**Hand-over after customer visit: powered welding positioner, floor-standing**

The customer is a distributor that equips fabrication shops building vessels, frames and pipe spools. Welders there turn heavy work with a crane between passes. They want a machine that holds the work, tilts it and turns it, so every seam is welded flat. We expect to sell 60 a year.

What they need:
- Payload 1,134 kg, its centre 152 mm above the work face or 152 mm off the turning axis.
- Endless turning, about 0.05 to 2 rpm, steady enough to weld by. Tilting at 2.2 degrees per second.
- A round steel face at least 1.3 m across, to tack and clamp on. It must tilt from flat to vertical when set 1.25 m or more above the floor. Small work must tilt to 135 degrees; some refitting for that is acceptable.
- A raised head for lighter pipe work, at least 300 mm above the face. It comes off at a 10 in class 150 flange (ASME B16.5), which their own heads also use.
- Existing small fixtures are held with 3/4 in bolts.
- Face height, lying flat: 1,050 mm or less at the lowest, 1,350 mm or more at the highest. It changes once or twice a week, and every shop has an overhead hoist.
- Floor space 1.8 m wide by 2.1 m long at any tilt. It may be bolted down.
- Under 1,600 kg without work, for their fork trucks.
- Weld current up to 1,500 A, returned to a clamp that stands still.
- 230 V three-phase, 60 Hz, 15 A circuit. Controls to NEMA 12: grinding dust and spatter everywhere.
- The operator stands beside the work. Work must stay put when power fails.

It is a mid-priced machine: price matters, but downtime matters more.

We have the usual heavy-equipment shop: machining, welding, plate and bar work, gear cutting, painting and assembly, with foundries, forges, heat treaters and drive suppliers within reach.

## Design

## What the load asks of each axis

The payload weighs 1,134 × 9.81 = 11.1 kN. Off the turning axis by 152 mm, it asks 1,695 N m of rotation.

Tilt depends on how far the face stands from the tilt axis. I get this to 223 mm, so at vertical the payload asks 11.1 kN × 0.375 m = 4,180 N m. The table and its additions bring that to about 5,400 N m, an estimate. The tilt drive is rated at 5,500 N m.

## Two work faces, one spindle

A fixed 1.5 m face could never reach 135 degrees: with its face at 1,100 mm, it meets the base just past vertical. So the permanent table is a 914 mm square, 31.75 mm thick. Four diagonal slots of 20.6 mm take the 3/4 in bolts, with recesses below for their heads.

The round face is a 1,499 mm disc, 15.9 mm thick, on eight spacers. Eight M16 bolts through the slots hold it, and clamp a 1,600 mm lower disc under the table. The disc stays bare to take tacks and current. The raised head stands on 10 in pipe, split at the specified flanges.

## Height by pins

Powered screw columns would suit daily changes. Here the height changes weekly and a hoist is at hand, so four posts and four pins do the job.

The posts are round tubes, 75 × 10 mm, in square guides with 1.2 mm of play. A round post leaves the guide's corners free. There a screw passes the post but meets its square cap, so the hoist cannot lift the chassis off.

With the work vertical, the payload hangs 731 mm ahead of the front posts: 8.1 kN m. The machine's own weight adds about 3.9 kN m. Over the 476 mm between posts, the rear pair is pulled up with about 25 kN and the front pair carries about 48 kN. Work centred 152 mm to one side puts up to 28 kN on one front pin: 28,000 / (2 × 299 mm²) = 47 MPa of shear. The pins are 42CrMo4, screwed in so that vibration cannot walk them out.

The base is two skids welded from plate, tied by channels at the posts and a rectangular tube near the front. That tube stays bare, so that the table's corners can swing over it.

## Tilting on two trunnions

A beam hung from one side would put the whole load on one bearing as a moment. Two 80 mm trunnions in bronze bushes carry it as plain radial load, in 12.7 mm side plates.

A hydraulic cylinder is the cheap way to tilt. Over 135 degrees, a distant cylinder on a 300 mm arm keeps only 115 mm of lever at the ends, so full torque there would need 48 kN. It also relies on valves to hold. A gear sector of 300 mm pitch radius needs 18 kN everywhere.

The sector has module 6 and meets a 13-tooth pinion carried on both sides. A 60-tooth worm wheel and a bought 10:1 gearmotor come before it: 10 × 60 × 100/13 = 4,615:1. The 550 W motor gives 3.05 N m, so at an estimated 42 % efficiency the beam gets 5,900 N m. Speed is 1,725 / 4,615 rpm, or 2.2 degrees per second.

The worm's lead angle is atan(3.15/53) = 3.4 degrees, so it locks from a friction of about 0.056. A spring brake backs it up, because vibration can lower friction.

## Turning without a motor on the beam

A rotation motor on the beam would swing with it and drag its cable through the tilt. I fix the motor in the chassis. A belt, a side shaft and a right-angle reducer bring the drive through the right trunnion, on the tilt axis. The price is small: a full tilt turns the table by 135/168 = 0.8 degrees.

The ratio is 80/75 × 7.5 × 36 × 70/15 = 1,344:1. At 93 Hz the 1.1 kW motor gives 3.9 N m and the table turns at 2 rpm. At an estimated 36 % efficiency that is 1,890 N m.

The spindle runs in two taper rollers with 63.5 mm seats. At vertical, the payload acts 289 mm beyond the upper seat: 3.2 kN m, and about 3.95 kN m with the table and discs. Divided by 25,100 mm³, that is 157 MPa of rotating bending, so the fillet there is induction-hardened and ground.

## Weld current through the bearings

A brush ring would keep current out of the bearings, but it wears and fills with grinding dust. I preload the spindle bearings with 8 kN instead, to press the rollers on their races. From the beam, two 240 mm² braids hang in a wide loop to the chassis: 1,500 / 480 = 3.1 A/mm². Each side plate has a ground clamp.

## Making sixty a year

Sixty a year pays for no die or casting pattern. Base, chassis and beam are laser-cut, folded and sawn S235, welded and painted. Trunnion and pinion seats are finished after welding, because welding would pull them out of line.

The tilt gear case is milled from 102 mm plate. Hubs and the spindle tube are weldable S355; pinions, spindle and gears are 42CrMo4. Worms are case-hardened 16MnCr5, and the bought wheels aluminium bronze. Each large disc is butt-welded from two halves and ground flush.

Motors, reducer, belt, rolling bearings, seals, wheels, pipe flanges and controls are bought.

## Controls and cables

A NEMA 12 box on the left side holds the inverter, the reversing starter and the contactor. A hand pendant is the only station that moves the table. Either stop button drops the contactor, and both brakes close. Both motors stay in the chassis, so only the braids cross the tilt joint.

Two limit switches end the tilt. The second trigger has holes for 70, 90, 105, 120 and 135 degrees, to suit the height and whether the discs are on.

## Assembly and service

The tilt gearbox is built on the bench and bolted into the welded chassis. The beam, complete but for its worm, is hoisted into mesh, and the trunnions go in from outside. Reducer, side shaft and belt follow, then the control box. The chassis is lowered over the posts and pinned; table, discs and head come last. A screwed rear cover gives access to both motors. Nipples and filler plugs serve the bushes and gear cases.

## Check against the brief

- **Payload, tilt:** 5,900 N m against 5,400. The margin is 9 % and rests on an assumed efficiency; to be tested.
- **Payload, rotation:** 1,890 N m against 1,695; to be tested.
- **Speeds:** tilt 2.2 degrees per second and 2 rpm, met by ratio. About 0.043 rpm at 2 Hz; steadiness under load, and the motor's heat with its fan so slow, to be tested. Endless turning: no stop or cable crosses the spindle, met.
- **Round face:** 1,499 mm across, met. With the head off, the welded stub and flange still stand 160 mm high in its middle; for work that lies across them, the stub must be made to unbolt. It reaches vertical from the 1,100 mm setting upward, met; at the lowest setting it must stop at 70 degrees.
- **135 degrees with the face off:** met at the three upper height settings, where the table can also turn right round. At 135 degrees a corner reaches 0.707 × (636 - 140) = 351 mm behind the tilt axis, 46 mm past the chassis's front edge. An upright foot on the front plate would stop it at 130 degrees, so the foot runs on at 45 degrees between the guides, 140 - 90 = 50 mm behind the table. On its way a corner swings 659 mm below the tilt axis; at the middle setting it clears the cross tube by 1,017 - 659 - 253 = 105 mm. At the two lower settings a corner meets that tube just past 93 degrees, so the trigger must be set to end the tilt at 90.
- **Raised head:** 378 mm above the face, on the specified flange; met. All twelve bolts are fitted: with only two, one lost bolt could drop the head.
- **3/4 in bolts:** met, with the round face off.
- **Face height:** 950 to 1,519 mm in five settings, met.
- **Floor space:** 1.60 by 1.83 m at the worst tilt, met.
- **Mass:** about 1,400 kg, an estimate; met. The base has no fork pockets yet; they must be added.
- **Weld return:** 1,500 A through the bearings can pit their races. The current density at the rollers must be worked out, then tested; if it is too high, a sealed brush must bypass them.
- **Supply:** the motors draw 4.4 + 2.6 = 7.0 A and the control transformer 0.3 A, against 15 A; met. **NEMA 12:** met by the control box; the ratings of the pendant, the limit switches and the fittings in the box's walls are still to be confirmed.
- **Control beside the work:** a pendant on over 9 m of cord, met. **Holding without power:** worm and brake on each axis; to be tested under load.
- **Price:** not costed. **Downtime:** not shown; the lives of bearings, bushes and worm wheels, and the spindle's fatigue at its fillet, must be worked out.

Weak spots remain. At vertical the payload's centre lies 135 mm ahead of the skids, so I rate the machine only with its base anchored. Fixed stops exist only just beyond 0 and 135 degrees; at the nearer trigger settings, the switch and the starter's jam relay are the only protection, and the user must choose the right hole. Full protection there is still missed: a fixed stop must move with the second trigger, on one holder. The holder has to pass the stop block in a gap of 4 mm, take 7,200 / 0.262 = 27 kN at the drive's peak and tell the control which hole it is in. How the control then refuses a hole that is wrong for the height or the discs has to be worked out too. Between pin holes, only the hoist holds the chassis. Nobody may reach under it or onto the skids until it is pinned or rests there, and a warning plate above each pin says so. Whether a catch must be added stays open until the risk is assessed. Beyond 90 degrees the braids bend more tightly at the beam and need inspection; I still have to work out that radius, and lengthen the loop if it is too tight.

The model that follows has neither the moving stop nor the refusal of a wrong hole. I will not release it without both.

design.py (build123d, millimetres) builds the pieces and their assembly, and ends with product, the parts list, where each made piece names the folder of its shop programs. Its other words: bodies: what moves as one, the first standing still; joins: how the copies of a body hold; joints: a tree, each at 0 in the pose drawn; after: joints that move first; holds_by: the pair that keeps a setting, or hand, or load; stops: copies that meet at the end of a range; couples: gears, screws, belts and cables; followers: pushed along until they touch; cables: drawn only; order: each copy with the way it comes from, and how far; show: about six seconds of the product at work; comes_out: pulls right out; carries: the load of its use; yearly: how many are made in a year; spec: the ratings, loads, sizes and flows of such a product; drives: what moves each axis; tools: tool points with their payload; unit: two parts of one bought reducer or screw; tolerances: datums, sizes and fits that matter, by piece. Part 1 of 4:

FILE: design.py
"""X runs along the tilt axis, the table tips toward -y, and the spindle stands over the origin.
A height named _H is measured from the tilt axis, one named _Z from the floor."""

import math
from collections import namedtuple
from functools import cache

from build123d import *


# A turned piece begins at start on its z axis; outside and inside are its steps, as (diameter, z where it ends).
Turned = namedtuple("Turned", "start outside inside edge", defaults=((), 0.8))
Groove = namedtuple("Groove", "d z width")
Gear = namedtuple("Gear", "module teeth shift backlash")
Key = namedtuple("Key", "width height length in_shaft in_hub")  # DIN 6885 A
Taper = namedtuple("Taper", "bore outside width cone cup roller rollers corner")
Tray = namedtuple("Tray", "wide high deep sides")  # sides: 1 and -1 for the folded sides on +x and -x
Device = namedtuple("Device", "at width height depth poles")


def polar(radius, angle):
    return radius * math.cos(math.radians(angle)), radius * math.sin(math.radians(angle))


def bolt_circle(diameter, count, first=0):
    return [polar(diameter / 2, first + 360 * k / count) for k in range(count)]


def corners(x, y):
    return [(x, y), (-x, y), (-x, -y), (x, -y)]


def shifted(points, at):
    return [(at[0] + x, at[1] + y) for x, y in points]


def top(z):
    return Plane.XY.offset(z)


def pitch_radius(gear):
    return gear.module * gear.teeth / 2


def tip_radius(gear):
    return pitch_radius(gear) + gear.module * (1 + gear.shift)


# ---- stock and standard parts
SHEET_14GA, SHEET_11GA, TAG_T = 1.9, 3.04, 0.76
PLATE_3_16, PLATE_1_4, PLATE_3_8, PLATE_1_2, PLATE_5_8, PLATE_3_4 = 4.76, 6.35, 9.53, 12.7, 15.88, 19.05
PITCH = {4: 0.7, 5: 0.8, 6: 1, 8: 1.25, 10: 1.5, 12: 1.75, 16: 2, 20: 2.5}
CLEAR = {4: 4.5, 5: 5.5, 6: 6.6, 8: 9, 10: 11, 12: 13.5, 16: 17.5, 20: 22}
LOOSE = {6: 7.5, 16: 18.5}  # laser-cut holes over tapped ones
COUNTERBORE = {6: (11, 6.5), 8: (15, 8.5), 10: (18, 10.5), 16: (26, 17)}  # for ISO 4762 heads: diameter, depth
CAP_HEAD = {4: (7, 3), 5: (8.5, 4), 6: (10, 5), 8: (13, 6), 10: (16, 8), 16: (24, 14)}  # diameter, key
HEX_HEAD = {8: (13, 5.3), 10: (16, 6.4), 12: (18, 7.5), 16: (24, 10), 20: (30, 12.5)}  # across flats, height
NUT_HIGH = {8: 6.8, 12: 10.8, 20: 18}
WASHER = {6: (6.4, 12, 1.6), 12: (13, 24, 2.5), 16: (17, 50, 3), 20: (21, 37, 3)}  # the M16 one is the large series
DOWEL_D, DOWEL_L, DOWEL_SEAT = 16, 40, 15.97
WELD_FIT = 0.4  # play of a boss in the plate that it is welded into
PILOT_FIT = 0.08  # play of a pilot in a hole that is bored after welding
WELD_STOCK = 0.3  # taken off a seat and its face after welding, in one holding
FACED_T, SPOT_ROOM = PLATE_3_4 - WELD_STOCK, 2  # a plate that is faced so; a spot face is so much wider than its flange
EDGE_BREAK = 0.4  # at 45 degrees, on the cut edges that a hand meets
END_PLAY, PINION_PLAY = 0.3, 0.15
SHIM_T, TRUNNION_SHIM, HUB_SHIM = 1, (80, 100, 2), (56, 72, 1)  # shims are picked at assembly; these are their nominal sizes
CONE_FIT = 0.02  # a bearing cone's seat is so much over its bore, m5
PRESS_FIT = 0.07  # of bearing cups and bushes; a bush's bore closes by nearly as much, which its journal allows for
WHEEL_KEY, SHAFT_KEY, MOTOR_KEY = Key(14, 9, 50, 5.5, 3.8), Key(8, 7, 32, 4, 3.3), Key(6, 6, 30, 3.5, 2.8)
WORM_BEARING = Taper(30, 62, 17.25, 16, 14, 7.5, 16, 1)  # ISO 355, 30206
SPINDLE_BEARING = Taper(63.5, 112.71, 30.16, 30.05, 23.81, 11.5, 20, 3.5)  # inch series, 3982/3920
THRUST_BEARING, THRUST_BALLS, NEEDLE_BEARING = (30, 72, 30.2), 51, (30, 37, 20)  # 3306-2RS and HK3020: bore, outside, width
RACE_ANGLE, ROLLER_LEAN = 13.9, 12

# ---- base; what stands on the left of the machine mirrors the right
SKID_X, SKID_FRONT, SKID_REAR, SKID_W = 440, -240, 940, 100
SKID_NOSE, SKID_TOE_Z, SKID_NOTCH_Z = -145, 50, 100
MEMBER_DEEP, MEMBER_W, MEMBER_WALL = 140, 60, 7  # UPN 140
BASE_Z = MEMBER_DEEP + 2 * PLATE_1_4
MEMBER_L = 2 * SKID_X - PLATE_1_4
BRACE_DEEP, BRACE_W, BRACE_WALL, BRACE_Z, BRACE_REACH = 100, 40, 5, 88, 390
BRACE_L = BRACE_REACH * math.sqrt(2)
ANCHOR_D, ANCHOR_FROM, ANCHOR_STEP, ANCHOR_OFF = 25.4 * 9 / 16, 38.1, 482.6, 27  # in the inner flanges
ANCHORS = [(SKID_FRONT + ANCHOR_FROM + k * ANCHOR_STEP, ANCHOR_OFF) for k in range(3)]
TAB_X, TAB_REAR, TAB_W, TAB_HOLE_Y = 384, 1020, 76, 992
CROSS_TUBE_L, CROSS_TUBE_W, CROSS_TUBE_HIGH, CROSS_TUBE_WALL = 1000, 200, 100, 6  # the table's corners swing over it

# ---- posts and chassis
TILT_Z = 877
CHASSIS_X, CHASSIS_Z, NOSE_R, SLOPE = 405, 303, 90, 45
INNER_X, SEAT_X = CHASSIS_X - PLATE_1_2, CHASSIS_X - WELD_STOCK
GUIDE, GUIDE_WALL = 88.9, 6.35  # the base is welded with its posts in these guides, which leave 1.2 of play
POST_D, POST_X, POST_YS = 75, INNER_X - GUIDE / 2, (356, 832)
POST_WALL = 10
MEMBER_YS = (POST_YS[0] - POST_D / 2, POST_YS[1] + POST_D / 2)
MEMBER_FOOT = Plane((-MEMBER_DEEP / 2, 0, 0), x_dir=(0, 1, 0), z_dir=(-1, 0, 0))
MEMBER_ANCHORS = [(MEMBER_YS[0] - ANCHORS[1][0], side * (SKID_X - ANCHOR_OFF)) for side in (-1, 1)]  # the middle anchors pass through it
GUSSET = (SKID_X - PLATE_1_4 / 2 - POST_X - POST_D / 2, MEMBER_DEEP)  # between each post and its skid
DECK_Z, DECK_LIP, DECK_FOLD, DECK_BEND_R = TILT_Z + NOSE_R, 3, 38, 9
FRONT_Y, REAR_Y = POST_YS[0] - GUIDE / 2 - PLATE_1_4, POST_YS[1] + GUIDE / 2 + PLATE_1_4
KNEE_H = -FRONT_Y - NOSE_R / math.sin(math.radians(SLOPE))
SLOPE_L, FRONT_FOOT_L = 305, 80  # the foot runs on between the guides, behind the table's corners at 135 degrees
SECTOR_NOTCH = (82, 85)  # the sector swings through this corner of the front plate
DECK_Y, DECK_CORNER = POST_YS[0] - GUIDE / 2, 5
DECK_W, DECK_FLAT = 2 * (CHASSIS_X + DECK_LIP), REAR_Y - DECK_Y
HEIGHT_STEP, PIN_Z, PIN_D, PIN_HOLE, POST_HOLE = 139.7, 353, 19.5, 20, 21
LOWEST = CHASSIS_Z - BASE_Z  # so far down the chassis sits on the skids
POST_CAP_Z, POST_CAP_R = DECK_Z - LOWEST - PLATE_1_4 - 4, 7  # a square cap
GUIDE_STOP, GUIDE_STOP_AT = 8, (26, 70)  # a screw in each guide's corner meets the post's cap just above the top setting
HIGHEST = POST_CAP_Z - CHASSIS_Z - GUIDE_STOP_AT[1] - GUIDE_STOP / 2
POST_HOLES = [(0, PIN_Z + (POST_HOLE - PIN_D) / 2 - PLATE_1_4 + k * HEIGHT_STEP) for k in range(4)]  # the pins lie on their floors
GUIDE_HOLES = [(0, PIN_Z - CHASSIS_Z + up) for up in (0, LOWEST)]
GUIDE_FACE = Plane.YZ.offset(GUIDE / 2)
PIN_PAD = (50, 38)  # at the lowest setting the rear pins go in here, from inside, and hold the chassis down
PIN_HEAD, PIN_THREAD, PIN_PITCH = 30, 22, 1.5  # the thread keeps the pin from walking out
HEIGHT_PIN, PIN_RELIEF = Turned(-12, [(PIN_HEAD, 0), (PIN_THREAD, 12), (PIN_D, 124)], edge=1), Groove(PIN_D, 0, 2.65)
PIN_TIP, PIN_NOSE = 14, 20  # the taper draws the holes into line
REAR_OPENING, REAR_COVER, REAR_MID_Z = (540, 590), (596, 640), 640
REAR_SCREWS = [(x, y) for x in (-285, 285) for y in (-285, -95, 95, 285)]
SIDE_HOLE_AT, SIDE_HOLE_D = (471, -228), 22
LIFTING_BUTTON, BUTTON_AT = Turned(0, [(40, 22), (70, 34)], edge=2), (224, 23)
FRONT_BUTTON_AT = (108, 55)  # the discs bring the centre of mass forward to y = 132, so the chassis is slung from four buttons
SHELF_Y, SHELF_Z, SHELF = 648, 873, (105, 146)
SHELF_GUSSET, GUSSET_TOE, SHELF_SCREWS = (80, 55), 6, [(92, -58), (92, 62)]
CUP, CUP_AT, CUP_SCREW_Z, CUP_SCREW_TURN = Turned(0, [(95, 32)], [(0, 12), (65, 32)], 1.5), (53, 7), 22, -35
GROUND_AT, GROUND_LUG, GROUND_GAP, GROUND_SCREWS = (291, -388), (70, 42), 22, [(-18, 20), (18, 20)]
NAME_PLATE, NAME_PLATE_AT = (380, 92), (594, -427)
PIN_WARNING, PIN_WARNING_UP = (70, 50), 50  # nobody under the chassis or on the skids until it is pinned or rests there
DATA_PLATE, DATA_PLATE_AT, SERIAL_TAG, SERIAL_TAG_AT = (107, 87), (750, -254), (46, 18), (779, -190)
LOAD_CHART, LOAD_CHART_AT = (56, 95), (834, -257)

# ---- trunnions: fixed in the side plates; the beam swings on bronze bushes
TRUNNION_D, TRUNNION_PILOT, TRUNNION_BORE, TRUNNION_FLANGE, TRUNNION_T = 80, 96, 50, 156, 16
TRUNNION = Turned(-60, [(TRUNNION_D - 0.17, INNER_X - SEAT_X), (TRUNNION_PILOT - PILOT_FIT, 0), (TRUNNION_FLANGE, TRUNNION_T)], [(TRUNNION_BORE, TRUNNION_T)])
TRUNNION_SCREWS, REDUCER_SCREWS = bolt_circle(130, 4), corners(48, 30)
BUSH_FLANGE, HUB_D, HUB_BORE = 4, 110, 90
HUB_PILOT = HUB_D - 0.06
TRUNNION_BUSH = Turned(-44, [(HUB_BORE + PRESS_FIT, 0), (104, BUSH_FLANGE)], [(TRUNNION_D, BUSH_FLANGE)])
HUB_X = INNER_X - TRUNNION_SHIM[2] - END_PLAY - BUSH_FLANGE
GREASE_TURN, GREASE_R, GREASE_OUT, GREASE_D, GREASE_THREAD = 120, 33, -32, 5, 8  # in at the flange's rim, along, and out at the journal
GREASE_WAYS = [((0, TRUNNION_T / 2 - 1.5), TRUNNION_FLANGE / 2 - GREASE_R, Plane.YZ.rotated((0, 0, GREASE_TURN)).offset(TRUNNION_FLANGE / 2)),
               (polar(GREASE_R, GREASE_TURN), TRUNNION_T - GREASE_OUT + GREASE_D, top(TRUNNION_T)),
               ((0, GREASE_OUT), TRUNNION_D / 2 - GREASE_R, Plane.YZ.rotated((0, 0, GREASE_TURN)).offset(TRUNNION_D / 2))]  # place, depth and face

# ---- gearing
WORM_SEAT, SPINDLE_SEAT, SPINDLE_CUP_SEAT = WORM_BEARING.bore + CONE_FIT, SPINDLE_BEARING.bore + CONE_FIT, SPINDLE_BEARING.outside - PRESS_FIT
SHAFT_BORE, SHAFT_SEAT = 25, 24.98  # the bought hubs, and the ground shafts in them
WORM_MODULE, WORM_D, WORM_L, WORM_NECK = 3.15, 53, 60, 38  # DIN 3976, one start, right hand; its lead angle of 3.4 degrees locks
WORM_LEAD = math.pi * WORM_MODULE
WORM_TIP, WORM_ROOT, WORM_ROOT_W, FLANK = WORM_D + 2 * WORM_MODULE, WORM_D - 2.4 * WORM_MODULE, 2.2, 20
HOB_CORNER = 0.2  # its radius, in modules
TILT_WHEEL, ROTATION_WHEEL = Gear(WORM_MODULE, 60, 0, 0.2), Gear(WORM_MODULE, 36, 0, 0.2)
SECTOR, TILT_PINION = Gear(6, 100, -0.4, 0.25), Gear(6, 13, 0.4, 0.25)
TABLE_GEAR, TABLE_PINION = Gear(5, 70, -0.3, 0.2), Gear(5, 15, 0.3, 0.2)
WHEEL_FACE, WHEEL_BORE, WHEEL_HUB, WHEEL_BACK, WHEEL_FRONT = 36, 45, 76, -22, 32
WHEEL_KEY_AT, WHEEL_CLIP_T = (WHEEL_BACK + WHEEL_FRONT) / 2, 1.75
WHEEL_SEAT, WHEEL_KEY_TURNS = WHEEL_BORE + 0.05, (0, 180)  # H7/s6 holds about 600 N m, and two keys take the rest of 750
JOURNAL_D, JOURNAL, COLLAR_D, BUSH_SEAT = 50, 49.86, 62, 60
PINION_BUSH = Turned(-40, [(BUSH_SEAT + PRESS_FIT, 0), (72, BUSH_FLANGE)], [(JOURNAL_D, BUSH_FLANGE)])
BUSH_FEED_AT, BUSH_FEED_D = -14.5, 4  # a cross hole joins a grease groove outside to one inside
BUSH_GROOVES = Groove(BUSH_SEAT - 2, BUSH_FEED_AT - 2.5, 5), Groove(JOURNAL_D + 2, BUSH_FEED_AT - 2.5, 5)
TILT_PRIMARY, ROTATION_PRIMARY = 10, 7.5  # the bought stages; in all 4615:1 tilts the table, and 1344:1 turns it

# ---- beam
BEAM_X, BEAM_FRONT, BEAM_REAR, BEAM_BOTTOM_H, BEAM_TOP_H, BEAM_BEND_R, BEAM_LIP = 315, -115, 165, -142, 75, 12.7, 10
BEAM_UNDER_H, SHELL_LEFT = BEAM_TOP_H - PLATE_1_2, FACED_T - BEAM_X
SHELL_FRONT_FACE = Plane.XZ.offset(-BEAM_FRONT)
DRUM_X, DRUM_R, DRUM_REAR_R, END_PLATE_R = 385, 175, 70, 40
DRUM_BAND_W = DRUM_X - BEAM_X - 2 * PLATE_1_2
BEAM_HOLE_AT, BEAM_HOLE_D, BEAM_PLUG_AT, PLUG_D = (52, -100), 38, (203, -106), 16
BULKHEAD_X, DRUM_VENT = 115, 7
STRAP_BLOCK, STRAP_SCREWS, STRAP_X, STRAP_HS = (80, 44), [(-21, 0), (21, 0)], 90, (-80, 20)  # on the beam and on the right front guide
STRAP_D, LUG_T, LUG_REACH = 24, 6.5, 69
STRAP_LOOPS = [[(40, 255, -340), (125, 420, -455), (260, 505, -295)],
               [(80, 270, -360), (165, 385, -445), (285, 475, -295)]]  # x, y and height; the braids hang in a wide U across the chassis
SECTOR_T, SECTOR_FROM, SECTOR_TEETH, SECTOR_RIM = 38.1, 172.8, 44, 16
SECTOR_TOP_H, SECTOR_TOP_FRONT = 95, -262
SECTOR_X = -BEAM_X - SECTOR_T
SECTOR_BACK = Plane((0, 0, 0), x_dir=(1, 0, 0), z_dir=(0, 0, -1))
SECTOR_SCREWS = [(-80, 30), (-72, -95), (0, -108), (80, -105), (130, -75), (120, 30)]
SECTOR_DOWELS = [(-85, -35), (132, -20)]

# ---- rotation drive inside the beam
TABLE_H, TABLE_T = 171.45, 31.75
TABLE_UNDER_H = TABLE_H - TABLE_T
PINION_Y = pitch_radius(ROTATION_WHEEL) + WORM_D / 2
TABLE_CENTRES = pitch_radius(TABLE_GEAR) + pitch_radius(TABLE_PINION)
PINION_TURN = math.degrees(math.asin(PINION_Y / TABLE_CENTRES))
PINION_X = polar(TABLE_CENTRES, PINION_TURN)[0]
CARTRIDGE_PILOT, CARTRIDGE_FLANGE, CARTRIDGE_T, CARTRIDGE_SCREWS = 132, 170, 14, bolt_circle(150, 4, 45)
CARTRIDGE_SEAT_H = BEAM_TOP_H - WELD_STOCK
CARTRIDGE_TOP_H = CARTRIDGE_SEAT_H + CARTRIDGE_T
BEAM_TOP_THREADS, FILLER_AT = shifted(CARTRIDGE_SCREWS, (PINION_X, PINION_Y)), (250, -60)
TABLE_CARTRIDGE = Turned(WHEEL_FRONT + PINION_PLAY, [(80, BEAM_UNDER_H), (CARTRIDGE_PILOT - PILOT_FIT, CARTRIDGE_SEAT_H), (CARTRIDGE_FLANGE, CARTRIDGE_TOP_H)], [(BUSH_SEAT, CARTRIDGE_TOP_H)])
FEED_TURN, FEED_SLOPE, FEED_DEEP, FEED_REACH = 68, 9, 60, 20  # a long nipple reaches through the pan, and its way slopes down to the bush's groove
FEED_FACE = Plane((*polar(CARTRIDGE_FLANGE / 2 + 1, FEED_TURN), CARTRIDGE_TOP_H - 5.7), z_dir=(*polar(1, FEED_TURN), math.tan(math.radians(FEED_SLOPE))))
FOOT_BUSH, FOOT_TOP_H, FOOT_D = (30, 38, 46, 26), -33, 70  # bore, outside, flange, length under it
FOOT_BOSS = Turned(BEAM_BOTTOM_H - 8, [(FOOT_D, FOOT_TOP_H)], [(0, -68), (FOOT_BUSH[1] - PRESS_FIT, FOOT_TOP_H)])
TABLE_PINION_H = (99, 138)
TABLE_SHAFT = Turned(-60, [(FOOT_BUSH[0] - 0.12, -28), (WHEEL_SEAT, WHEEL_FRONT), (JOURNAL, CARTRIDGE_TOP_H + BUSH_FLANGE + PINION_PLAY),
                           (COLLAR_D, TABLE_PINION_H[0]), (2 * tip_radius(TABLE_PINION), TABLE_PINION_H[1])])
TABLE_SHAFT_GROOVE = Groove(42.5, WHEEL_BACK - 1.85, 1.85)  # DIN 471, 45 x 1.75
WORM_BOSS_X, WORM_BOSS_D, THRUST_X = 138, 60, 290  # the boss's face, and the shoulder in the hub
THRUST_SEAT, NEEDLE_JOURNAL = THRUST_BEARING[0] + 0.01, NEEDLE_BEARING[0] - 0.01  # k5 and h6
THRUST_END_X, WORM_LOCKNUT = THRUST_X + THRUST_BEARING[2], (30, 45, 9, 1.5)  # locknut: thread, outside, width, pitch
WORM_BOSS = Turned(-38, [(WORM_BOSS_D, 0)], [(0, -26), (NEEDLE_BEARING[1] - 0.04, 0)])
HUB = Turned(-104, [(HUB_PILOT, 0)], [(62, THRUST_X - HUB_X), (THRUST_BEARING[1], -50), (HUB_BORE, 0)])
HUB_GROOVE, HUB_CLIP_T = Groove(75, THRUST_END_X + SHIM_T - 0.15 - HUB_X, 2.65), 2.5  # DIN 472, 72 x 2.5
REDUCER_X, REDUCER_L, REDUCER_W, REDUCER_HS, REDUCER_CENTRES = SEAT_X + TRUNNION_T, 64, 116, (-101, 58), 60.3
REDUCER_COVER, REDUCER_COVER_H, REDUCER_END_COVER, REDUCER_COVER_T = 70, -48, 48, 3
SLEEVE_D, WHEEL_BLANK_D = 40, 80  # the hollow outputs of the bought gear units
WORM_RELIEF = Groove(WORM_LOCKNUT[0] - 2.3, THRUST_END_X - 2.5 - PINION_X, 3)
ROTATION_WORM = Turned(WORM_BOSS_X - 24 - PINION_X, [
    (NEEDLE_JOURNAL, WORM_BOSS_X + 2 - PINION_X), (WORM_NECK, -WORM_L / 2), (WORM_TIP, WORM_L / 2), (WORM_NECK, THRUST_X - PINION_X),
    (THRUST_SEAT, WORM_RELIEF.z + 1), (WORM_LOCKNUT[0], 333 - PINION_X), (SHAFT_SEAT, 474 - PINION_X)])
PAN_RS, PAN_LIP, PAN_HIGH, PAN_HOLES, PAN_SCREW_CIRCLE = (190, 96), 3, 58, (164, 172), 250  # the pan round table gear and pinion
PAN_TANGENT = math.degrees(math.acos((PAN_RS[0] - PAN_RS[1]) / TABLE_CENTRES))
PAN_SCREWS, PAN_THREADS = (bolt_circle(PAN_SCREW_CIRCLE, 3, 60 + turn) for turn in (0, PINION_TURN))
PAN_STRAIGHT, PAN_FEED_TURN = TABLE_CENTRES * math.sin(math.radians(PAN_TANGENT)), FEED_TURN - PINION_TURN
PAN_FEED, PAN_PORT = (8, 6.4), (20, 40)  # diameter and height: for the nipple, and a plugged port through which the teeth are greased
PAN_FEED_FACE = Plane.YZ.rotated((0, 0, PAN_FEED_TURN)).offset(PAN_RS[1] + polar(TABLE_CENTRES, PAN_FEED_TURN)[0])
PAN_PORT_FACE = Plane.YZ.rotated((0, 0, -PAN_TANGENT)).offset(PAN_RS[0])
PAN_FEED_AT, PAN_PORT_AT = (-polar(TABLE_CENTRES, PAN_FEED_TURN)[1], PAN_FEED[1]), (PAN_STRAIGHT / 2, PAN_PORT[1])

# ---- spindle
UPPER_CONE_H, LOWER_CUP_H, TUBE_D, TUBE_HS = 86, -140, 150, (-172, 100)
UPPER_CUP_H, LOWER_CONE_H = UPPER_CONE_H - SPINDLE_BEARING.width, LOWER_CUP_H - SPINDLE_BEARING.width
SPINDLE_SEAL, CAP_SEAL = (110, 130, 12), (30, 47, 7)  # DIN 3760: shaft, bore, width; the upper cone passes through the first
SPINDLE_TUBE = Turned(TUBE_HS[0], [(TUBE_D, TUBE_HS[1])], [(SPINDLE_CUP_SEAT, LOWER_CUP_H), (101.6, UPPER_CUP_H), (SPINDLE_CUP_SEAT, UPPER_CONE_H + 1), (SPINDLE_SEAL[1], TUBE_HS[1])])
TUBE_FOOT = Plane((0, 0, TUBE_HS[0]), x_dir=(1, 0, 0), z_dir=(0, 0, -1))
SPINDLE_FLANGE, SPINDLE_FLANGE_H, TABLE_PILOT = 160, 113, 79.5  # the flange alone centres gear and table; the nose only leads them on
LOCKNUT = (60, 80, 13, 2)  # thread, outside, width, pitch; it clamps both cones and their spacer against the shoulder
CONE_SPACER, CONE_SET_BACK = (73, 4.5), SPINDLE_BEARING.width - SPINDLE_BEARING.cone  # tube and wall
CONE_SPACER_L = UPPER_CUP_H - LOWER_CUP_H + 2 * CONE_SET_BACK  # ground at assembly for a preload of 8 kN, which keeps every roller in contact
SPINDLE = Turned(-186, [(LOCKNUT[0], -166), (SPINDLE_SEAT, UPPER_CONE_H), (SPINDLE_SEAL[0], SPINDLE_FLANGE_H), (SPINDLE_FLANGE - 0.06, TABLE_UNDER_H), (TABLE_PILOT - 2.5, 158)], edge=1.2)
SPINDLE_RELIEF, SPINDLE_FILLET = Groove(57, -170, 4), 3  # the fillet is induction-hardened and ground: 157 MPa of rotating bending pass it
SLIDING_SEAT, WAIST_D, WAIST_HS, WAIST_RAMP = SPINDLE_BEARING.bore - 0.01, 62, (LOWER_CUP_H + 2, UPPER_CUP_H - 2), 3  # the lower cone slides up to the spacer
SPINDLE_CAP, SPINDLE_CAP_SCREWS = Turned(0, [(TUBE_D, 26)], [(100, 18), (0, 26)], 1.5), bolt_circle(131, 4, 45)

# ---- rotation drive along the right side
PILLOW_H, PILLOW_L, PILLOW_W, PILLOW_BOLTS, PILLOW_FOOT, PILLOW_HUB, PILLOW_BODY = 36.5, 140, 38, 105, 16, 34.5, 27  # housing P205
PILLOW_SEAT, PILLOW_RING, PILLOW_INNER, PILLOW_GRUB_AT = 52, 17, (33.7, -14.3, 22), 17
PILLOW_Y, PILLOW_PAD = 392, (42, 163)
PILLOW_SCREWS = [(0, -PILLOW_BOLTS / 2), (0, PILLOW_BOLTS / 2)]
SIDE_SHAFT_X, SIDE_SHAFT_Z, SIDE_SHAFT_Y = CHASSIS_X + PLATE_3_8 + PILLOW_H, TILT_Z - REDUCER_CENTRES, 10
ROTATION_WORM_KEY_AT = SIDE_SHAFT_X - PINION_X
REDUCER_MID, REDUCER_INPUT_D, REDUCER_SINK = SIDE_SHAFT_X - REDUCER_X, 2 * REDUCER_CENTRES - WHEEL_BLANK_D - 2, 4
BELT_Y, PULLEY_L, PULLEY_GROOVE_AT, PULLEY_HUB, PULLEY_SCREW_AT = 468, 38, 10, 44, 29
PULLEY_Y = BELT_Y - PULLEY_GROOVE_AT
SIDE_SHAFT = Turned(0, [(SHAFT_SEAT, PULLEY_Y + PULLEY_L + 2 - SIDE_SHAFT_Y)])
SIDE_SHAFT_KEYS = (22, PULLEY_Y + PULLEY_L / 2 - SIDE_SHAFT_Y)
MOTOR_PULLEY, SHAFT_PULLEY, BELT_CENTRES = 75, 80, 273.3  # pitch diameters; belt section A
BELT_W, BELT_HIGH, BELT_OVER, BELT_ANGLE = 13, 8, 3.3, 40
BELT_WINDOW = (40, 124)
GUARD, GUARD_Y, GUARD_Z, GUARD_NOTCH = Tray(115, 162, 125, (1, -1)), 475, 824, 34
BELT_COVER = Tray(292, 120, 50, (-1,))  # inside the chassis
TRAY_R, TRAY_TAB, TRAY_SIDE_GAP = 2, 24, 1
TRAY_BEND = TRAY_R + SHEET_14GA
GUARD_SHAFT_AT = (SIDE_SHAFT_Z - GUARD_Z, CHASSIS_X + GUARD.deep - SIDE_SHAFT_X)
GUARD_SCREWS, BELT_COVER_SCREWS = ([(0, side * (tray.high / 2 + 14)) for side in (-1, 1)] for tray in (GUARD, BELT_COVER))
MOTOR_X, MOTOR_Y, MOTOR_ADJUST = SIDE_SHAFT_X - BELT_CENTRES, 506.5, 16
MOTOR_SCREWS, MOTOR_FLANGE, MOTOR_SPIGOT, MOTOR_SHAFT_D, MOTOR_SHAFT_L = bolt_circle(100, 4, 45), 120, 80, 19, 40  # IEC 80 B14
MOTOR_D, MOTOR_L, MOTOR_BOX, MOTOR_BOX_OUT, MOTOR_BOX_AT, COWL_L, BRAKE_L = 156, 237, 98, 124, -103, 62, 46
MOTOR_GLAND = (-MOTOR_BOX / 2 - 20, MOTOR_BOX_OUT - 28, MOTOR_BOX_AT)
BRACKET_OUT, BRACKET_DOWN = 90, 85  # beyond the motor's axis
BELT_COVER_AT = (INNER_X - BELT_COVER.wide / 2 - MOTOR_X, 0)  # on the motor's bracket
BRACKET_THREADS = shifted(BELT_COVER_SCREWS, BELT_COVER_AT)

# ---- tilt drive inside the chassis
TILT_PINION_ANGLE = 320
TILT_PINION_Y, TILT_PINION_H = polar(pitch_radius(SECTOR) + pitch_radius(TILT_PINION), TILT_PINION_ANGLE)
TILT_PINION_Z = TILT_Z + TILT_PINION_H
TILT_CENTRES = pitch_radius(TILT_WHEEL) + WORM_D / 2
CASE_PLATE_X, CASE_PLATE, CASE_PLATE_CLEAR = GUIDE - INNER_X, (260, 200), 108  # cut back on the side where the beam swings past
CASE_X, CASE_T, CASE_R, CASE_REAR, CASE_POCKET, CASE_FLOOR, CASE_WORM = CASE_PLATE_X + FACED_T, 101.6, 122, 164, 204, 40.5, 63.5
CASE_FLAT, CASE_GAP = (TILT_PINION_Y + TILT_PINION_H) * math.cos(math.radians(SLOPE)) + NOSE_R - PLATE_1_4, 3  # from the pinion to the front plate
CASE_SCREWS, CASE_LOBE, CASE_BORE = [polar(113, a) for a in (46, 180, -46)], 16, 80
CASE_SLEEVE = Turned(-FACED_T, [(TRUNNION_PILOT - PILOT_FIT, 0), (CASE_BORE + 0.05, CASE_FLOOR - 0.5)], [(BUSH_SEAT, CASE_FLOOR - 0.5)])  # it centres the case in its plate
TILT_WORM_X, TILT_WORM_Y = CASE_X + CASE_WORM, TILT_PINION_Y + TILT_CENTRES
CASE_ENDS = [Plane((TILT_CENTRES, side * CASE_R, CASE_WORM), x_dir=(1, 0, 0), z_dir=(0, side, 0)) for side in (1, -1)]
CASE_FOOT, CASE_FOOT_HIGH = 180, 12  # a step on its back, which the vise grips
WORM_POCKET, WORM_POCKET_R, WORM_POCKET_FLOOR = (63, 96), 11, 32
COVER_SCREWS, COVER_PLUG_AT = [polar(113, a) for a in (95, 138, 265)] + [(155, -62), (155, 62)], (0, 60)
CAP_SPIGOT, CAP_T, CAP_SCREWS, THREAD_DEEP = 12, 16, corners(29, 29), 16
LOWER_CAP = Turned(SHIM_T - CAP_SPIGOT, [(WORM_BEARING.outside - 0.06, 0), (104, CAP_T)], [(54, -4), (0, CAP_T)])
UPPER_CAP = Turned(-CAP_SPIGOT, [(WORM_BEARING.outside - 0.06, 0), (126, CAP_T)], [(54, -4), (34, CAP_T - 8), (CAP_SEAL[1], CAP_T)])
GEARMOTOR_SCREWS, GEARMOTOR_OFFSET, GEARMOTOR_T, GEARMOTOR_R = [polar(55, a) for a in (-20, 20)], 144, 72, 63
TILT_CUP_Z = CASE_R - CAP_SPIGOT
TILT_WORM = Turned(0.5 - TILT_CUP_Z, [
    (WORM_SEAT, WORM_BEARING.width - TILT_CUP_Z), (WORM_NECK, -WORM_L / 2), (WORM_TIP, WORM_L / 2),
    (WORM_NECK, TILT_CUP_Z - WORM_BEARING.width), (WORM_SEAT, CASE_R + CAP_T + 1), (SHAFT_SEAT, 184)])
TILT_WORM_KEY_AT = 162
TILT_CARTRIDGE_FLANGE, TILT_CARTRIDGE_SCREWS = 150, bolt_circle(126, 4)
TILT_CARTRIDGE = Turned(-40.4, [(TRUNNION_PILOT - PILOT_FIT, 0), (TILT_CARTRIDGE_FLANGE, CARTRIDGE_T)], [(BUSH_SEAT, 2), (0, CARTRIDGE_T)])
OUTER_BUSH_X = -SEAT_X - TILT_CARTRIDGE.start
TILT_PINION_XS = (-357 - TILT_WORM_X, -311 - TILT_WORM_X)
TILT_SHAFT = Turned(1 - CHASSIS_X - TILT_WORM_X, [
    (JOURNAL, OUTER_BUSH_X + BUSH_FLANGE + SHIM_T + PINION_PLAY - TILT_WORM_X), (COLLAR_D, TILT_PINION_XS[0]), (2 * tip_radius(TILT_PINION), TILT_PINION_XS[1]),
    (COLLAR_D, CASE_PLATE_X - BUSH_FLANGE - PINION_PLAY - TILT_WORM_X), (JOURNAL, WHEEL_BACK), (WHEEL_SEAT, 37.5)])
TILT_SHAFT_GROOVE = Groove(42.5, WHEEL_FRONT, 1.85)  # DIN 471, 45 x 1.75

# ---- tilt limits
TILT_RANGE, TILT_LIMIT = 135, 90  # the bare machine's range, and where the second trigger ends it with the discs on
TILT_LIMITS = (70, TILT_LIMIT, 105, 120, TILT_RANGE)  # that trigger's holes; with the discs, 70 serves the lowest height and 120 the highest
TRIGGER_D, TRIGGER_HIGH, TRIGGER_R, TRIGGER_BORE_DEEP = 36, 30, 155, 17
TRIGGER = Turned(0, [(TRIGGER_D, TRIGGER_HIGH)])
SWITCH_ANGLES, SWITCH_W, SWITCH_L, SWITCH_LEAD = (351, 301), 31, 54, 16  # for flat, and for tilted; the triggers pass under their rollers
PLUNGER_D, PLUNGER_OUT, ROLLER_D, ROLLER_W = 10, 16, 12, 5
PLUNGER_TRIP, TRIGGER_LIFT, PLUNGER_STROKE = 2, 3, 6
ROLLER_R = TRIGGER_R + (TRIGGER_D + ROLLER_D) / 2 - TRIGGER_LIFT
TRIP_ANGLE = math.degrees(math.acos((TRIGGER_R**2 + (ROLLER_R + PLUNGER_TRIP)**2 - (TRIGGER_D + ROLLER_D)**2 / 4) / (2 * TRIGGER_R * (ROLLER_R + PLUNGER_TRIP))))
TRIGGER_ANGLES = {0: SWITCH_ANGLES[0] + TRIP_ANGLE, **{limit: SWITCH_ANGLES[1] - TRIP_ANGLE - limit for limit in TILT_LIMITS}}
TRIGGER_SCREWS = [polar(TRIGGER_R, -angle) for angle in TRIGGER_ANGLES.values()]  # as seen on the sector's back
STOP_BLOCK, STOP_HIGH, STOP_R, STOP_ANGLE, OVERRUN = 40, 35, 262, 314, 1.2  # two pins in the sector meet this block so many degrees past the range
STOP_PIN_D, STOP_PIN_L, STOP_PIN_SEAT = 20, 70, 19.97
STOP_ASIDE = math.degrees(math.asin((STOP_BLOCK + STOP_PIN_D) / 2 / STOP_R)) + OVERRUN
STOP_PINS = [polar(STOP_R, STOP_ANGLE + STOP_ASIDE), polar(STOP_R, STOP_ANGLE - STOP_ASIDE - TILT_RANGE)]
SWITCH_SCREWS, SWITCH_THREAD, SWITCH_LEAD_AT, SWITCH_BOSS = [(12, -9), (12, 9)], 10, (42, 0), 4
LEAD_D, CLIP_R, CLIP_T, CLIP_SCREW_AT = 6, 4.5, 1.6, 11
LEAD_CLIPS = [[((415, -55), -35), ((465, -150), -75)], [((215, -112), 10), ((430, -205), -50)]]  # on the left side plate: place and heading

# ---- table, discs and pedestal
TABLE_W, TABLE_CORNER, SLOT_W, SLOT_FROM, SLOT_TO, GEAR_T = 914.4, 25, 20.6, 100, 600, 38.1
SLOT_HEAD_W, SLOT_HEAD_DEEP = 30, 13  # under each slot, for the head of a 3/4 in bolt, which so clears gear and pan
SPINDLE_SCREWS, GEAR_SCREWS, GEAR_DOWELS = bolt_circle(124, 8, 22.5), bolt_circle(280, 8, 22.5), bolt_circle(280, 2)
SLOT_TURNS, TOOLING_HOLES, TOOLING_HOLE_D = (45, 135, 225, 315), bolt_circle(720, 8, 22.5), 6.6
GEAR_BLANK = Turned(0, [(2 * tip_radius(TABLE_GEAR), GEAR_T)], [(SPINDLE_FLANGE, GEAR_T)])
TABLE_Z, TABLE_UNDER_Z, TOP_Z = TILT_Z + TABLE_H, TILT_Z + TABLE_UNDER_H, 1100
TOP_UNDER_Z = TOP_Z - PLATE_5_8
TOP_D, LOWER_DISC_D = 1499, 1600  # each disc is butt-welded from two halves and ground flush
TOP_HOLE, LOWER_DISC_HOLE, SPACER_D = 254, 640, 50
SPACERS = bolt_circle(760, 4, 45) + bolt_circle(1120, 4, 45)
SPACER_L = TOP_UNDER_Z - TABLE_Z
BAND_D, BAND_HIGH, RING_W, RING_HIGH, RING_Z = 1467, 65, 16, 22, 1039
PIPE_D, PIPE_WALL, PIPE_SETBACK = 273, 9.5, 12
FLANGE_D, FLANGE_T, FLANGE_HUB, FLANGE_L, FLANGE_FACE, FLANGE_RAISED, FLANGE_SOCKET = 406.4, 30.2, 305, 49.2, 324, 1.6, 274  # ASME B16.5, 10 in, class 150
FLANGE_HOLES, FLANGE_HOLE_D, FLANGE_Z, FLANGE_TURN = bolt_circle(362, 12), 25.4, 1260, 280
HEAD_Z = 1478
LOWER_STUB_L, UPPER_STUB_L = FLANGE_Z - PIPE_SETBACK - TOP_Z, HEAD_Z - PLATE_1_4 - FLANGE_Z - PIPE_SETBACK
HEAD_OUTLINE = [(-245, 30), (-190, -100), (-172, -180), (-135, -240), (-70, -265), (5, -262), (105, -222), (225, -120),
                (268, -5), (232, 105), (195, 190), (150, 245), (60, 250), (-120, 160), (-228, 80)]
RIB, RIB_FROM, RIB_TURN = (80, 96), 20, 23
LUG_RADIUS, LUG_TURN, LUG_FOOT, LUG_TOP, LUG_HIGH, LUG_R = 714, -62, 80, 62, 56, 14
STRIP, STRIPS = (200, 28), [(425, 29, 0), (-152, -393, 65)]  # middle and direction
STUD_AT, SMALL_STUD_AT, PENDANT, PENDANT_AT, PENDANT_TURN = (184, -184), (310, -25), (140, 60, 50), (-260, 330), -35
CORD_D, CORD_PLUG, CORD_PLUG_AT, CORD_PLUG_TURN = 14, Turned(0, [(20, 14), (28, 46)]), (150, 410), 35
CORD_TURNS = [(226, 0), (211, 0), (214, 0.9), (199, 0.9), (201, 1.8), (186, 1.8), (185, 2.7), (170, 2.7), (158, 3.4)]  # radius and layer

# ---- controls, in a NEMA 12 box on the left side
BOX, BOX_AT, BOX_WALL, BOX_BOSS, BOX_LUG = (310, 430, 180), (705, 685), 2.5, 8, 12
BOX_SCREWS, BOX_COVER_SCREWS, PANEL = corners(130, 190), corners(147, 207), (284, 404)
BOX_LEAD_AT, BOX_LEAD_STEP, BOX_LEAD_W, PANEL_T = (-24, -160), 36, 34, PLATE_3_16  # two glands in the box's back reach into the chassis
BOX_ON_SIDE, BOX_LEADS = (BOX_AT[0], BOX_AT[1] - TILT_Z), shifted([(-BOX_LEAD_STEP / 2, 0), (BOX_LEAD_STEP / 2, 0)], BOX_LEAD_AT)
FOOT_T, FOOT_OUT = 4, 7
DEVICES = {"Fuse block": Device((80, 125), 54, 80, 60, 3), "Line contactor": Device((10, 125), 45, 77, 86, 3), "Transformer": Device((-75, 125), 76, 66, 85, 4),
           "Inverter": Device((-85, -30), 72, 152, 140, 6), "Tilt starter": Device((25, -20), 90, 130, 95, 6), "Terminal block": Device((70, -150), 100, 44, 45, 16)}
INLET_AT, SOCKET_AT, GLANDS_AT = (-80, 110), (70, 110), [(-60, 28), (-95, 28)]
OPERATORS = [(y, 135) for y in (175, 122, 76)]  # on the rear wall, outside the discs' rim: isolator, stop, start
EARTH_AT, COVER_EARTH_AT, COVER_BOSS, EARTH_WASHER_T, EARTH_LUG_T, EARTH_EYE = (-95, -175), (-125, -180), 8, 0.5, 0.8, (4.3, 8)
MOTOR_CABLE_D = 12
OPERATOR, INLET, SOCKET, GLAND, MOTOR_LEAD_GLAND = 22, 40, 25, 16, 20  # their threads, all of pitch 1.5


# ---- the tapped holes that take what is mounted on the side plates and the panel

def switch_frame(k):
    """Where a limit switch lies on the left side plate: the origin at its plunger's foot, +x along its body."""
    return Rot(0, 0, SWITCH_ANGLES[k]) * Pos(ROLLER_R + PLUNGER_OUT, 0)


def on_switches(points):
    return [tuple((switch_frame(k) * Pos(p)).position)[:2] for k in (0, 1) for p in points]


def clip_frame(at, heading):
    return Pos(at) * Rot(0, 0, heading) * Rot(180, 0, 0)


def device_screws(device):
    return shifted([(0, side * (device.height / 2 + FOOT_OUT)) for side in (-1, 1)], device.at)


PIN_THREADS = [(y, PIN_Z - TILT_Z) for y in POST_YS]
RIGHT_THREADS = {10: TRUNNION_SCREWS, 12: shifted(PILLOW_SCREWS, (PILLOW_Y, -REDUCER_CENTRES)), 6: shifted(GUARD_SCREWS, (GUARD_Y, GUARD_Z - TILT_Z))}
LEFT_THREADS = {10: TRUNNION_SCREWS + shifted(TILT_CARTRIDGE_SCREWS, (TILT_PINION_Y, TILT_PINION_H)), 8: shifted(BOX_SCREWS, BOX_ON_SIDE),
                5: [tuple((clip_frame(*clip) * Pos(0, CLIP_SCREW_AT)).position)[:2] for clips in LEAD_CLIPS for clip in clips]}
RIGHT_SEATS = [((0, 0), TRUNNION_FLANGE + SPOT_ROOM)]  # place and spot face
LEFT_SEATS = RIGHT_SEATS + [((TILT_PINION_Y, TILT_PINION_H), TILT_CARTRIDGE_FLANGE + SPOT_ROOM)]
PANEL_THREADS = [p for device in DEVICES.values() for p in device_screws(device)]


# ======== features that many pieces share

UP, DOWN = (Align.CENTER, Align.CENTER, Align.MIN), (Align.CENTER, Align.CENTER, Align.MAX)


def half_section(turned):
    """The corners of a turned piece's half section, as (radius, z), with every outside corner chamfered."""
    def steps(rows):
        starts = [turned.start] + [z for _, z in rows[:-1]]
        return [p for (d, end), start in zip(rows, starts) for p in ((d / 2, start), (d / 2, end))]

    sharp = [Vector(p) for p in steps(turned.outside) + steps(turned.inside or [(0, turned.outside[-1][1])])[::-1]]
    points = []
    for before, corner, after in zip(sharp[-1:] + sharp, sharp, sharp[1:] + sharp[:1]):
        come, go = corner - before, after - corner
        if corner.X > 0 and come.cross(go).Z > 0:
            size = min(turned.edge, come.length / 3, go.length / 3)
            points += [corner - come.normalized() * size, corner + go.normalized() * size]
        else:
            points.append(corner)
    return [(p.X, p.Y) for p in points]


def section_sketch(turned):
    with BuildSketch(Plane.XZ) as sketch:
        Polygon(*half_section(turned), align=None)
    return sketch.sketch


def tooth_flank(gear):
    """From root to tip, as (radius, degrees off the tooth's middle): the fillet that the hob's corner leaves, then the involute."""
    pressure = math.radians(FLANK)
    pitch, root, corner = pitch_radius(gear), tip_radius(gear) - 2.25 * gear.module, HOB_CORNER * gear.module
    step = math.pi * gear.module
    thick = step / 2 + 2 * gear.shift * gear.module * math.tan(pressure) - gear.backlash
    flat = (step - thick) / 2 - (pitch - root) * math.tan(pressure) - corner * math.tan(math.pi / 4 - pressure / 2)
    sunk, points = pitch - root - corner, []
    for share in (0, 0.12, 0.3, 0.6, 1):
        aside = share * sunk / math.tan(pressure)
        touch = Vector(aside, root + corner) + Vector(aside, -sunk).normalized() * corner
        points.append((touch.length, math.degrees((step / 2 + aside - flat) / pitch - math.atan2(touch.X, touch.Y))))
    low, high = points[-1][0], tip_radius(gear) + 0.5  # a little past the tip circle, which the blank gives
    for radius in (low + (high - low) * share for share in (0.15, 0.4, 0.7, 1)):
        roll = math.acos(pitch * math.cos(pressure) / radius)
        points.append((radius, math.degrees(thick / 2 / pitch + math.tan(pressure) - pressure - math.tan(roll) + roll)))
    return points


def tooth_outline(gear):
    """The first tooth is centred on +x."""
    flank, step = tooth_flank(gear), 360 / gear.teeth
    (root, at_root), (tip, at_tip) = flank[0], flank[-1]
    with BuildSketch() as sketch:
        with BuildLine():
            for mid in (k * step for k in range(gear.teeth)):
                for side in (-1, 1):
                    Spline(*[polar(radius, mid + side * off) for radius, off in flank])
                CenterArc((0, 0), tip, mid - at_tip, 2 * at_tip)
                CenterArc((0, 0), root, mid + at_root, step - 2 * at_root)
        make_face()
    return sketch.sketch


def tooth_gaps(gear):
    with BuildSketch() as sketch:
        Circle(tip_radius(gear) + 2)
        add(tooth_outline(gear), mode=Mode.SUBTRACT)
    return sketch.sketch


def hexagon(across, start, height, mode=Mode.ADD):
    with BuildSketch(top(start)) as sketch:
        RegularPolygon(across / 2, 6, major_radius=False)
    extrude(sketch.sketch, amount=height, mode=mode)


def cut_teeth(gear, start, end):
    extrude(Plane.XY.offset(start) * tooth_gaps(gear), amount=end - start, mode=Mode.SUBTRACT)


def cut_thread():
    """The worm's groove, which crosses +x at z = 0."""
    root, out = WORM_ROOT / 2, WORM_TIP / 2 + 1
    mouth = WORM_ROOT_W / 2 + (out - root) * math.tan(math.radians(FLANK))
    groove = Face(Wire.make_polygon([(root, 0, -WORM_ROOT_W / 2), (out, 0, -mouth), (out, 0, mouth), (root, 0, WORM_ROOT_W / 2)]))
    turn = Solid.sweep(groove, Edge.make_helix(WORM_LEAD, WORM_LEAD, root), is_frenet=True)
    for k in range(-4, 4):
        add(Pos(0, 0, k * WORM_LEAD) * turn, mode=Mode.SUBTRACT)


def cut_groove(groove, diameter):
    with Locations((0, 0, groove.z)):
        ring = Cylinder(max(groove.d, diameter) / 2, groove.width, align=UP, mode=Mode.PRIVATE) - Cylinder(min(groove.d, diameter) / 2, groove.width, align=UP, mode=Mode.PRIVATE)
    add(ring, mode=Mode.SUBTRACT)


def cut_keyway(key, diameter, at, turn=0):
    """In a shaft along z, on its +x side unless it is turned."""
    with BuildSketch(Plane.YZ.rotated((0, 0, turn)).offset(diameter / 2 - key.in_shaft)) as slot:
        with Locations((0, at)):
            SlotOverall(key.length, key.width, rotation=90)
    extrude(slot.sketch, amount=key.height, mode=Mode.SUBTRACT)


def cut_hub_keyway(key, bore, turns=(0,)):
    with Locations(*[Rot(0, 0, turn) for turn in turns]):
        Box(bore / 2 + key.in_hub, key.width, 400, align=(Align.MIN, Align.CENTER, Align.CENTER), mode=Mode.SUBTRACT)


def cut_circles(points, diameter):
    with Locations(*points):
        Circle(diameter / 2, mode=Mode.SUBTRACT)

def cut_holes(points, diameter, depth, face):
    """Holes that go in from the plane face."""
    with Locations(*[Location(face) * Pos(p) for p in points]):
        Cylinder(diameter / 2, depth, align=DOWN, mode=Mode.SUBTRACT)


def cut_counterbored(points, size, depth, face):
    cut_holes(points, CLEAR[size], depth, face)
    cut_holes(points, *COUNTERBORE[size], face)


def cut_blind_threads(points, size, face):
    cut_holes(points, size, THREAD_DEEP, face)
    cut_holes(points, size - PITCH[size], THREAD_DEEP + 3 * PITCH[size], face)


def vertices_at(sketch, *points):
    return [v for v in sketch.vertices() if any(math.dist((v.X, v.Y), p) < 0.01 for p in points)]


def outline_edges(plate):
    """The edges round both faces of a plate that lies on z = 0."""
    faces = plate.faces().filter_by(Plane.XY).sort_by(Axis.Z)
    return faces[0].outer_wire().edges() + faces[-1].outer_wire().edges()


def turned_piece(turned):
    with BuildPart() as piece:
        revolve(section_sketch(turned), Axis.Z)
    return piece.part


def flat_plate(size, thickness, corner=2):
    with BuildPart() as plate:
        with BuildSketch():
            RectangleRounded(*size, corner)
        extrude(amount=thickness)
    return plate.part


def dressed_plate(size, thickness, corner):
    with BuildPart() as plate:
        add(flat_plate(size, thickness, corner))
        chamfer(outline_edges(plate), EDGE_BREAK)
    return plate.part


def pipe(diameter, wall, length):
    with BuildPart() as tube:
        with BuildSketch():
            Circle(diameter / 2)
            Circle(diameter / 2 - wall, mode=Mode.SUBTRACT)
        extrude(amount=length)
    return tube.part


def channel_sketch(deep, flange, wall):
    with BuildSketch() as sketch:
        Rectangle(deep, flange, align=(Align.CENTER, Align.MIN))
        with Locations((0, wall)):
            Rectangle(deep - 2 * wall, flange, align=(Align.CENTER, Align.MIN), mode=Mode.SUBTRACT)
    return sketch.sketch


def box_sketch(width, height, wall):
    with BuildSketch() as sketch:
        RectangleRounded(width, height, 2 * wall)
        RectangleRounded(width - 2 * wall, height - 2 * wall, wall, mode=Mode.SUBTRACT)
    return sketch.sketch


def trough_sketch(left, right, floor, rim, wall, radius):
    """A bent U, open toward +y; the sizes are outside ones, the radius is the inner one."""
    with BuildSketch() as sketch:
        Polygon((left, rim), (left, floor), (right, floor), (right, rim), (right - wall, rim), (right - wall, floor + wall), (left + wall, floor + wall), (left + wall, rim), align=None)
        fillet(vertices_at(sketch, (left, floor), (right, floor)), radius + wall)
        fillet(vertices_at(sketch, (left + wall, floor + wall), (right - wall, floor + wall)), radius)
    return sketch.sketch


# ======== base

def make_skid_web():
    foot, head = PLATE_1_4, BASE_Z - PLATE_1_4
    with BuildPart() as web:
        with BuildSketch():
            Polygon((SKID_FRONT, foot), (SKID_REAR, foot), (SKID_REAR, head), (SKID_NOSE, head), (SKID_NOSE, SKID_NOTCH_Z), (SKID_FRONT, SKID_TOE_Z), align=None)
        extrude(amount=PLATE_1_4)
        chamfer(outline_edges(web).filter_by(Axis.X, reverse=True), EDGE_BREAK)
    return web.part


def make_skid_sole():
    with BuildPart() as sole:
        with BuildSketch():
            with Locations(((SKID_FRONT + SKID_REAR) / 2, 0)):
                RectangleRounded(SKID_REAR - SKID_FRONT, SKID_W, 3)
            cut_circles(ANCHORS, ANCHOR_D)
        extrude(amount=PLATE_1_4)
        chamfer(outline_edges(sole), EDGE_BREAK)
    return sole.part


def make_skid_cap():
    return dressed_plate((SKID_W, SKID_REAR - SKID_NOSE), PLATE_1_4, 3)


def make_cross_member():
    with BuildPart() as member:
        extrude(channel_sketch(MEMBER_DEEP, MEMBER_W, MEMBER_WALL), amount=MEMBER_L / 2, both=True)
        cut_holes(MEMBER_ANCHORS, ANCHOR_D, MEMBER_WALL, MEMBER_FOOT)
    return member.part


def make_brace():
    with BuildPart() as brace:
        extrude(channel_sketch(BRACE_DEEP, BRACE_W, BRACE_WALL), amount=BRACE_L / 2, both=True)
        for side in (-1, 1):  # a mitre at each end
            split(bisect_by=Plane((0, 0, side * BRACE_L / 2), z_dir=(0, 1, side)), keep=Keep.BOTTOM)
    return brace.part


def make_post():
    with BuildPart() as post:
        add(pipe(POST_D, POST_WALL, POST_CAP_Z - PLATE_1_4))
        cut_holes(POST_HOLES, POST_HOLE, POST_D, Plane.YZ.offset(POST_D / 2))
    return post.part


def make_post_cap():
    return flat_plate((POST_D, POST_D), PLATE_1_4, POST_CAP_R)


def make_post_gusset():
    return flat_plate(GUSSET, PLATE_1_2, 3)


def make_floor_strap():
    inner, outer, front = POST_X - POST_D / 2, SKID_X - SKID_W / 2, POST_YS[0] - POST_D / 2 - MEMBER_W
    tab_in, tab_out, tab_y = TAB_X - TAB_W / 2, TAB_X + TAB_W / 2, SKID_REAR + 4
    with BuildPart() as strap:
        with BuildSketch():
            Polygon((inner, front), (outer, front), (outer, tab_y), (tab_out, tab_y), (tab_out, TAB_REAR), (tab_in, TAB_REAR), (tab_in, tab_y), (inner, POST_YS[1] + POST_D), align=None)
            cut_circles([(TAB_X, TAB_HOLE_Y)], ANCHOR_D)
        extrude(amount=PLATE_1_4)
        chamfer(outline_edges(strap), EDGE_BREAK)
    return strap.part


def make_cross_tube():
    with BuildPart() as tube:
        extrude(box_sketch(CROSS_TUBE_W, CROSS_TUBE_HIGH, CROSS_TUBE_WALL), amount=CROSS_TUBE_L / 2, both=True)
        chamfer(tube.faces().filter_by(Plane.XY).edges(), EDGE_BREAK)
    return tube.part


# ======== chassis; the side plates are drawn in (y, height) about the tilt axis

def side_sketch(threads):
    bottom, nose = CHASSIS_Z - TILT_Z, polar(NOSE_R, 180 + SLOPE)
    with BuildSketch() as sketch:
        with BuildLine():
            Polyline(nose, (FRONT_Y, KNEE_H), (FRONT_Y, bottom), (REAR_Y, bottom), (REAR_Y, NOSE_R), (0, NOSE_R))
            ThreePointArc((0, NOSE_R), (-NOSE_R, 0), nose)
        make_face()
        cut_circles([(0, 0)], TRUNNION_PILOT)
        cut_circles(PIN_THREADS, PIN_THREAD)
        for size, points in threads.items():
            cut_circles(points, size)
    return sketch.sketch


def make_right_side():
    with BuildPart() as side:
        with BuildSketch():
            add(side_sketch(RIGHT_THREADS))
            cut_circles([SIDE_HOLE_AT], SIDE_HOLE_D)
            with Locations((BELT_Y, -REDUCER_CENTRES)):
                RectangleRounded(*BELT_WINDOW, 10, mode=Mode.SUBTRACT)
        extrude(amount=PLATE_1_2)
        chamfer(outline_edges(side), EDGE_BREAK)
        for at, diameter in RIGHT_SEATS:
            cut_holes([at], diameter, WELD_STOCK, top(PLATE_1_2))
    return side.part


def make_left_side():
    with BuildPart() as side:
        with BuildSketch():
            add(side_sketch(LEFT_THREADS))
            cut_circles([(TILT_PINION_Y, TILT_PINION_H)], TRUNNION_PILOT)
            cut_circles(on_switches(SWITCH_SCREWS), CLEAR[5])
            cut_circles(on_switches([SWITCH_LEAD_AT]), SWITCH_LEAD)
            with Locations((BOX_ON_SIDE[0] - BOX_LEAD_AT[0], BOX_ON_SIDE[1] + BOX_LEAD_AT[1])):
                SlotCenterToCenter(BOX_LEAD_STEP, BOX_LEAD_W, mode=Mode.SUBTRACT)
        extrude(amount=PLATE_1_2)
        chamfer(outline_edges(side), EDGE_BREAK)
        for at, diameter in LEFT_SEATS:
            cut_holes([at], diameter, WELD_STOCK, top(WELD_STOCK))
    return side.part


def make_stop_block():
    with BuildPart() as block:
        Box(STOP_BLOCK, STOP_BLOCK, STOP_HIGH, align=UP)
    return block.part


def make_guide():
    with BuildPart() as guide:
        extrude(box_sketch(GUIDE, GUIDE, GUIDE_WALL), amount=DECK_Z - CHASSIS_Z)
        cut_holes(GUIDE_HOLES, PIN_HOLE, GUIDE, GUIDE_FACE)
        cut_holes([GUIDE_STOP_AT], GUIDE_STOP, 2 * GUIDE_WALL, GUIDE_FACE)
    return guide.part


def make_front_plate():
    """It lies along the sides' slope, which ends at y = 0; below that, its foot fits between the guides."""
    side, foot, notch = INNER_X, INNER_X - GUIDE, SECTOR_NOTCH[0] - INNER_X
    with BuildPart() as plate:
        with BuildSketch():
            Polygon((-side, 0), (-foot, 0), (-foot, -FRONT_FOOT_L), (foot, -FRONT_FOOT_L), (foot, 0), (side, 0), (side, SLOPE_L),
                    (notch, SLOPE_L), (notch, SLOPE_L - SECTOR_NOTCH[1]), (-side, SLOPE_L - SECTOR_NOTCH[1]), align=None)
        extrude(amount=PLATE_1_4)
        chamfer(outline_edges(plate), EDGE_BREAK)
    return plate.part


def make_deck():
    """Its rear edge is folded down over the rear cover."""
    inner, foot = DECK_FLAT + DECK_BEND_R, PLATE_1_4 - DECK_FOLD
    outer = inner + PLATE_1_4
    with BuildPart() as deck:
        with BuildSketch(Plane.YZ) as section:
            Polygon((0, 0), (inner, 0), (inner, foot), (outer, foot), (outer, PLATE_1_4), (0, PLATE_1_4), align=None)
            fillet(vertices_at(section, (inner, 0)), DECK_BEND_R)
            fillet(vertices_at(section, (outer, PLATE_1_4)), DECK_BEND_R + PLATE_1_4)
        extrude(amount=DECK_W / 2, both=True)
        fillet(deck.edges().filter_by(Axis.Z).group_by(Axis.Y)[0], DECK_CORNER)
        front, lip = deck.faces().sort_by(Axis.Y)[0], deck.faces().sort_by(Axis.Z)[0]
        chamfer(front.edges().filter_by(Axis.X) + lip.edges().filter_by(Axis.X), EDGE_BREAK)  # it runs on round the corners and the bend
    return deck.part
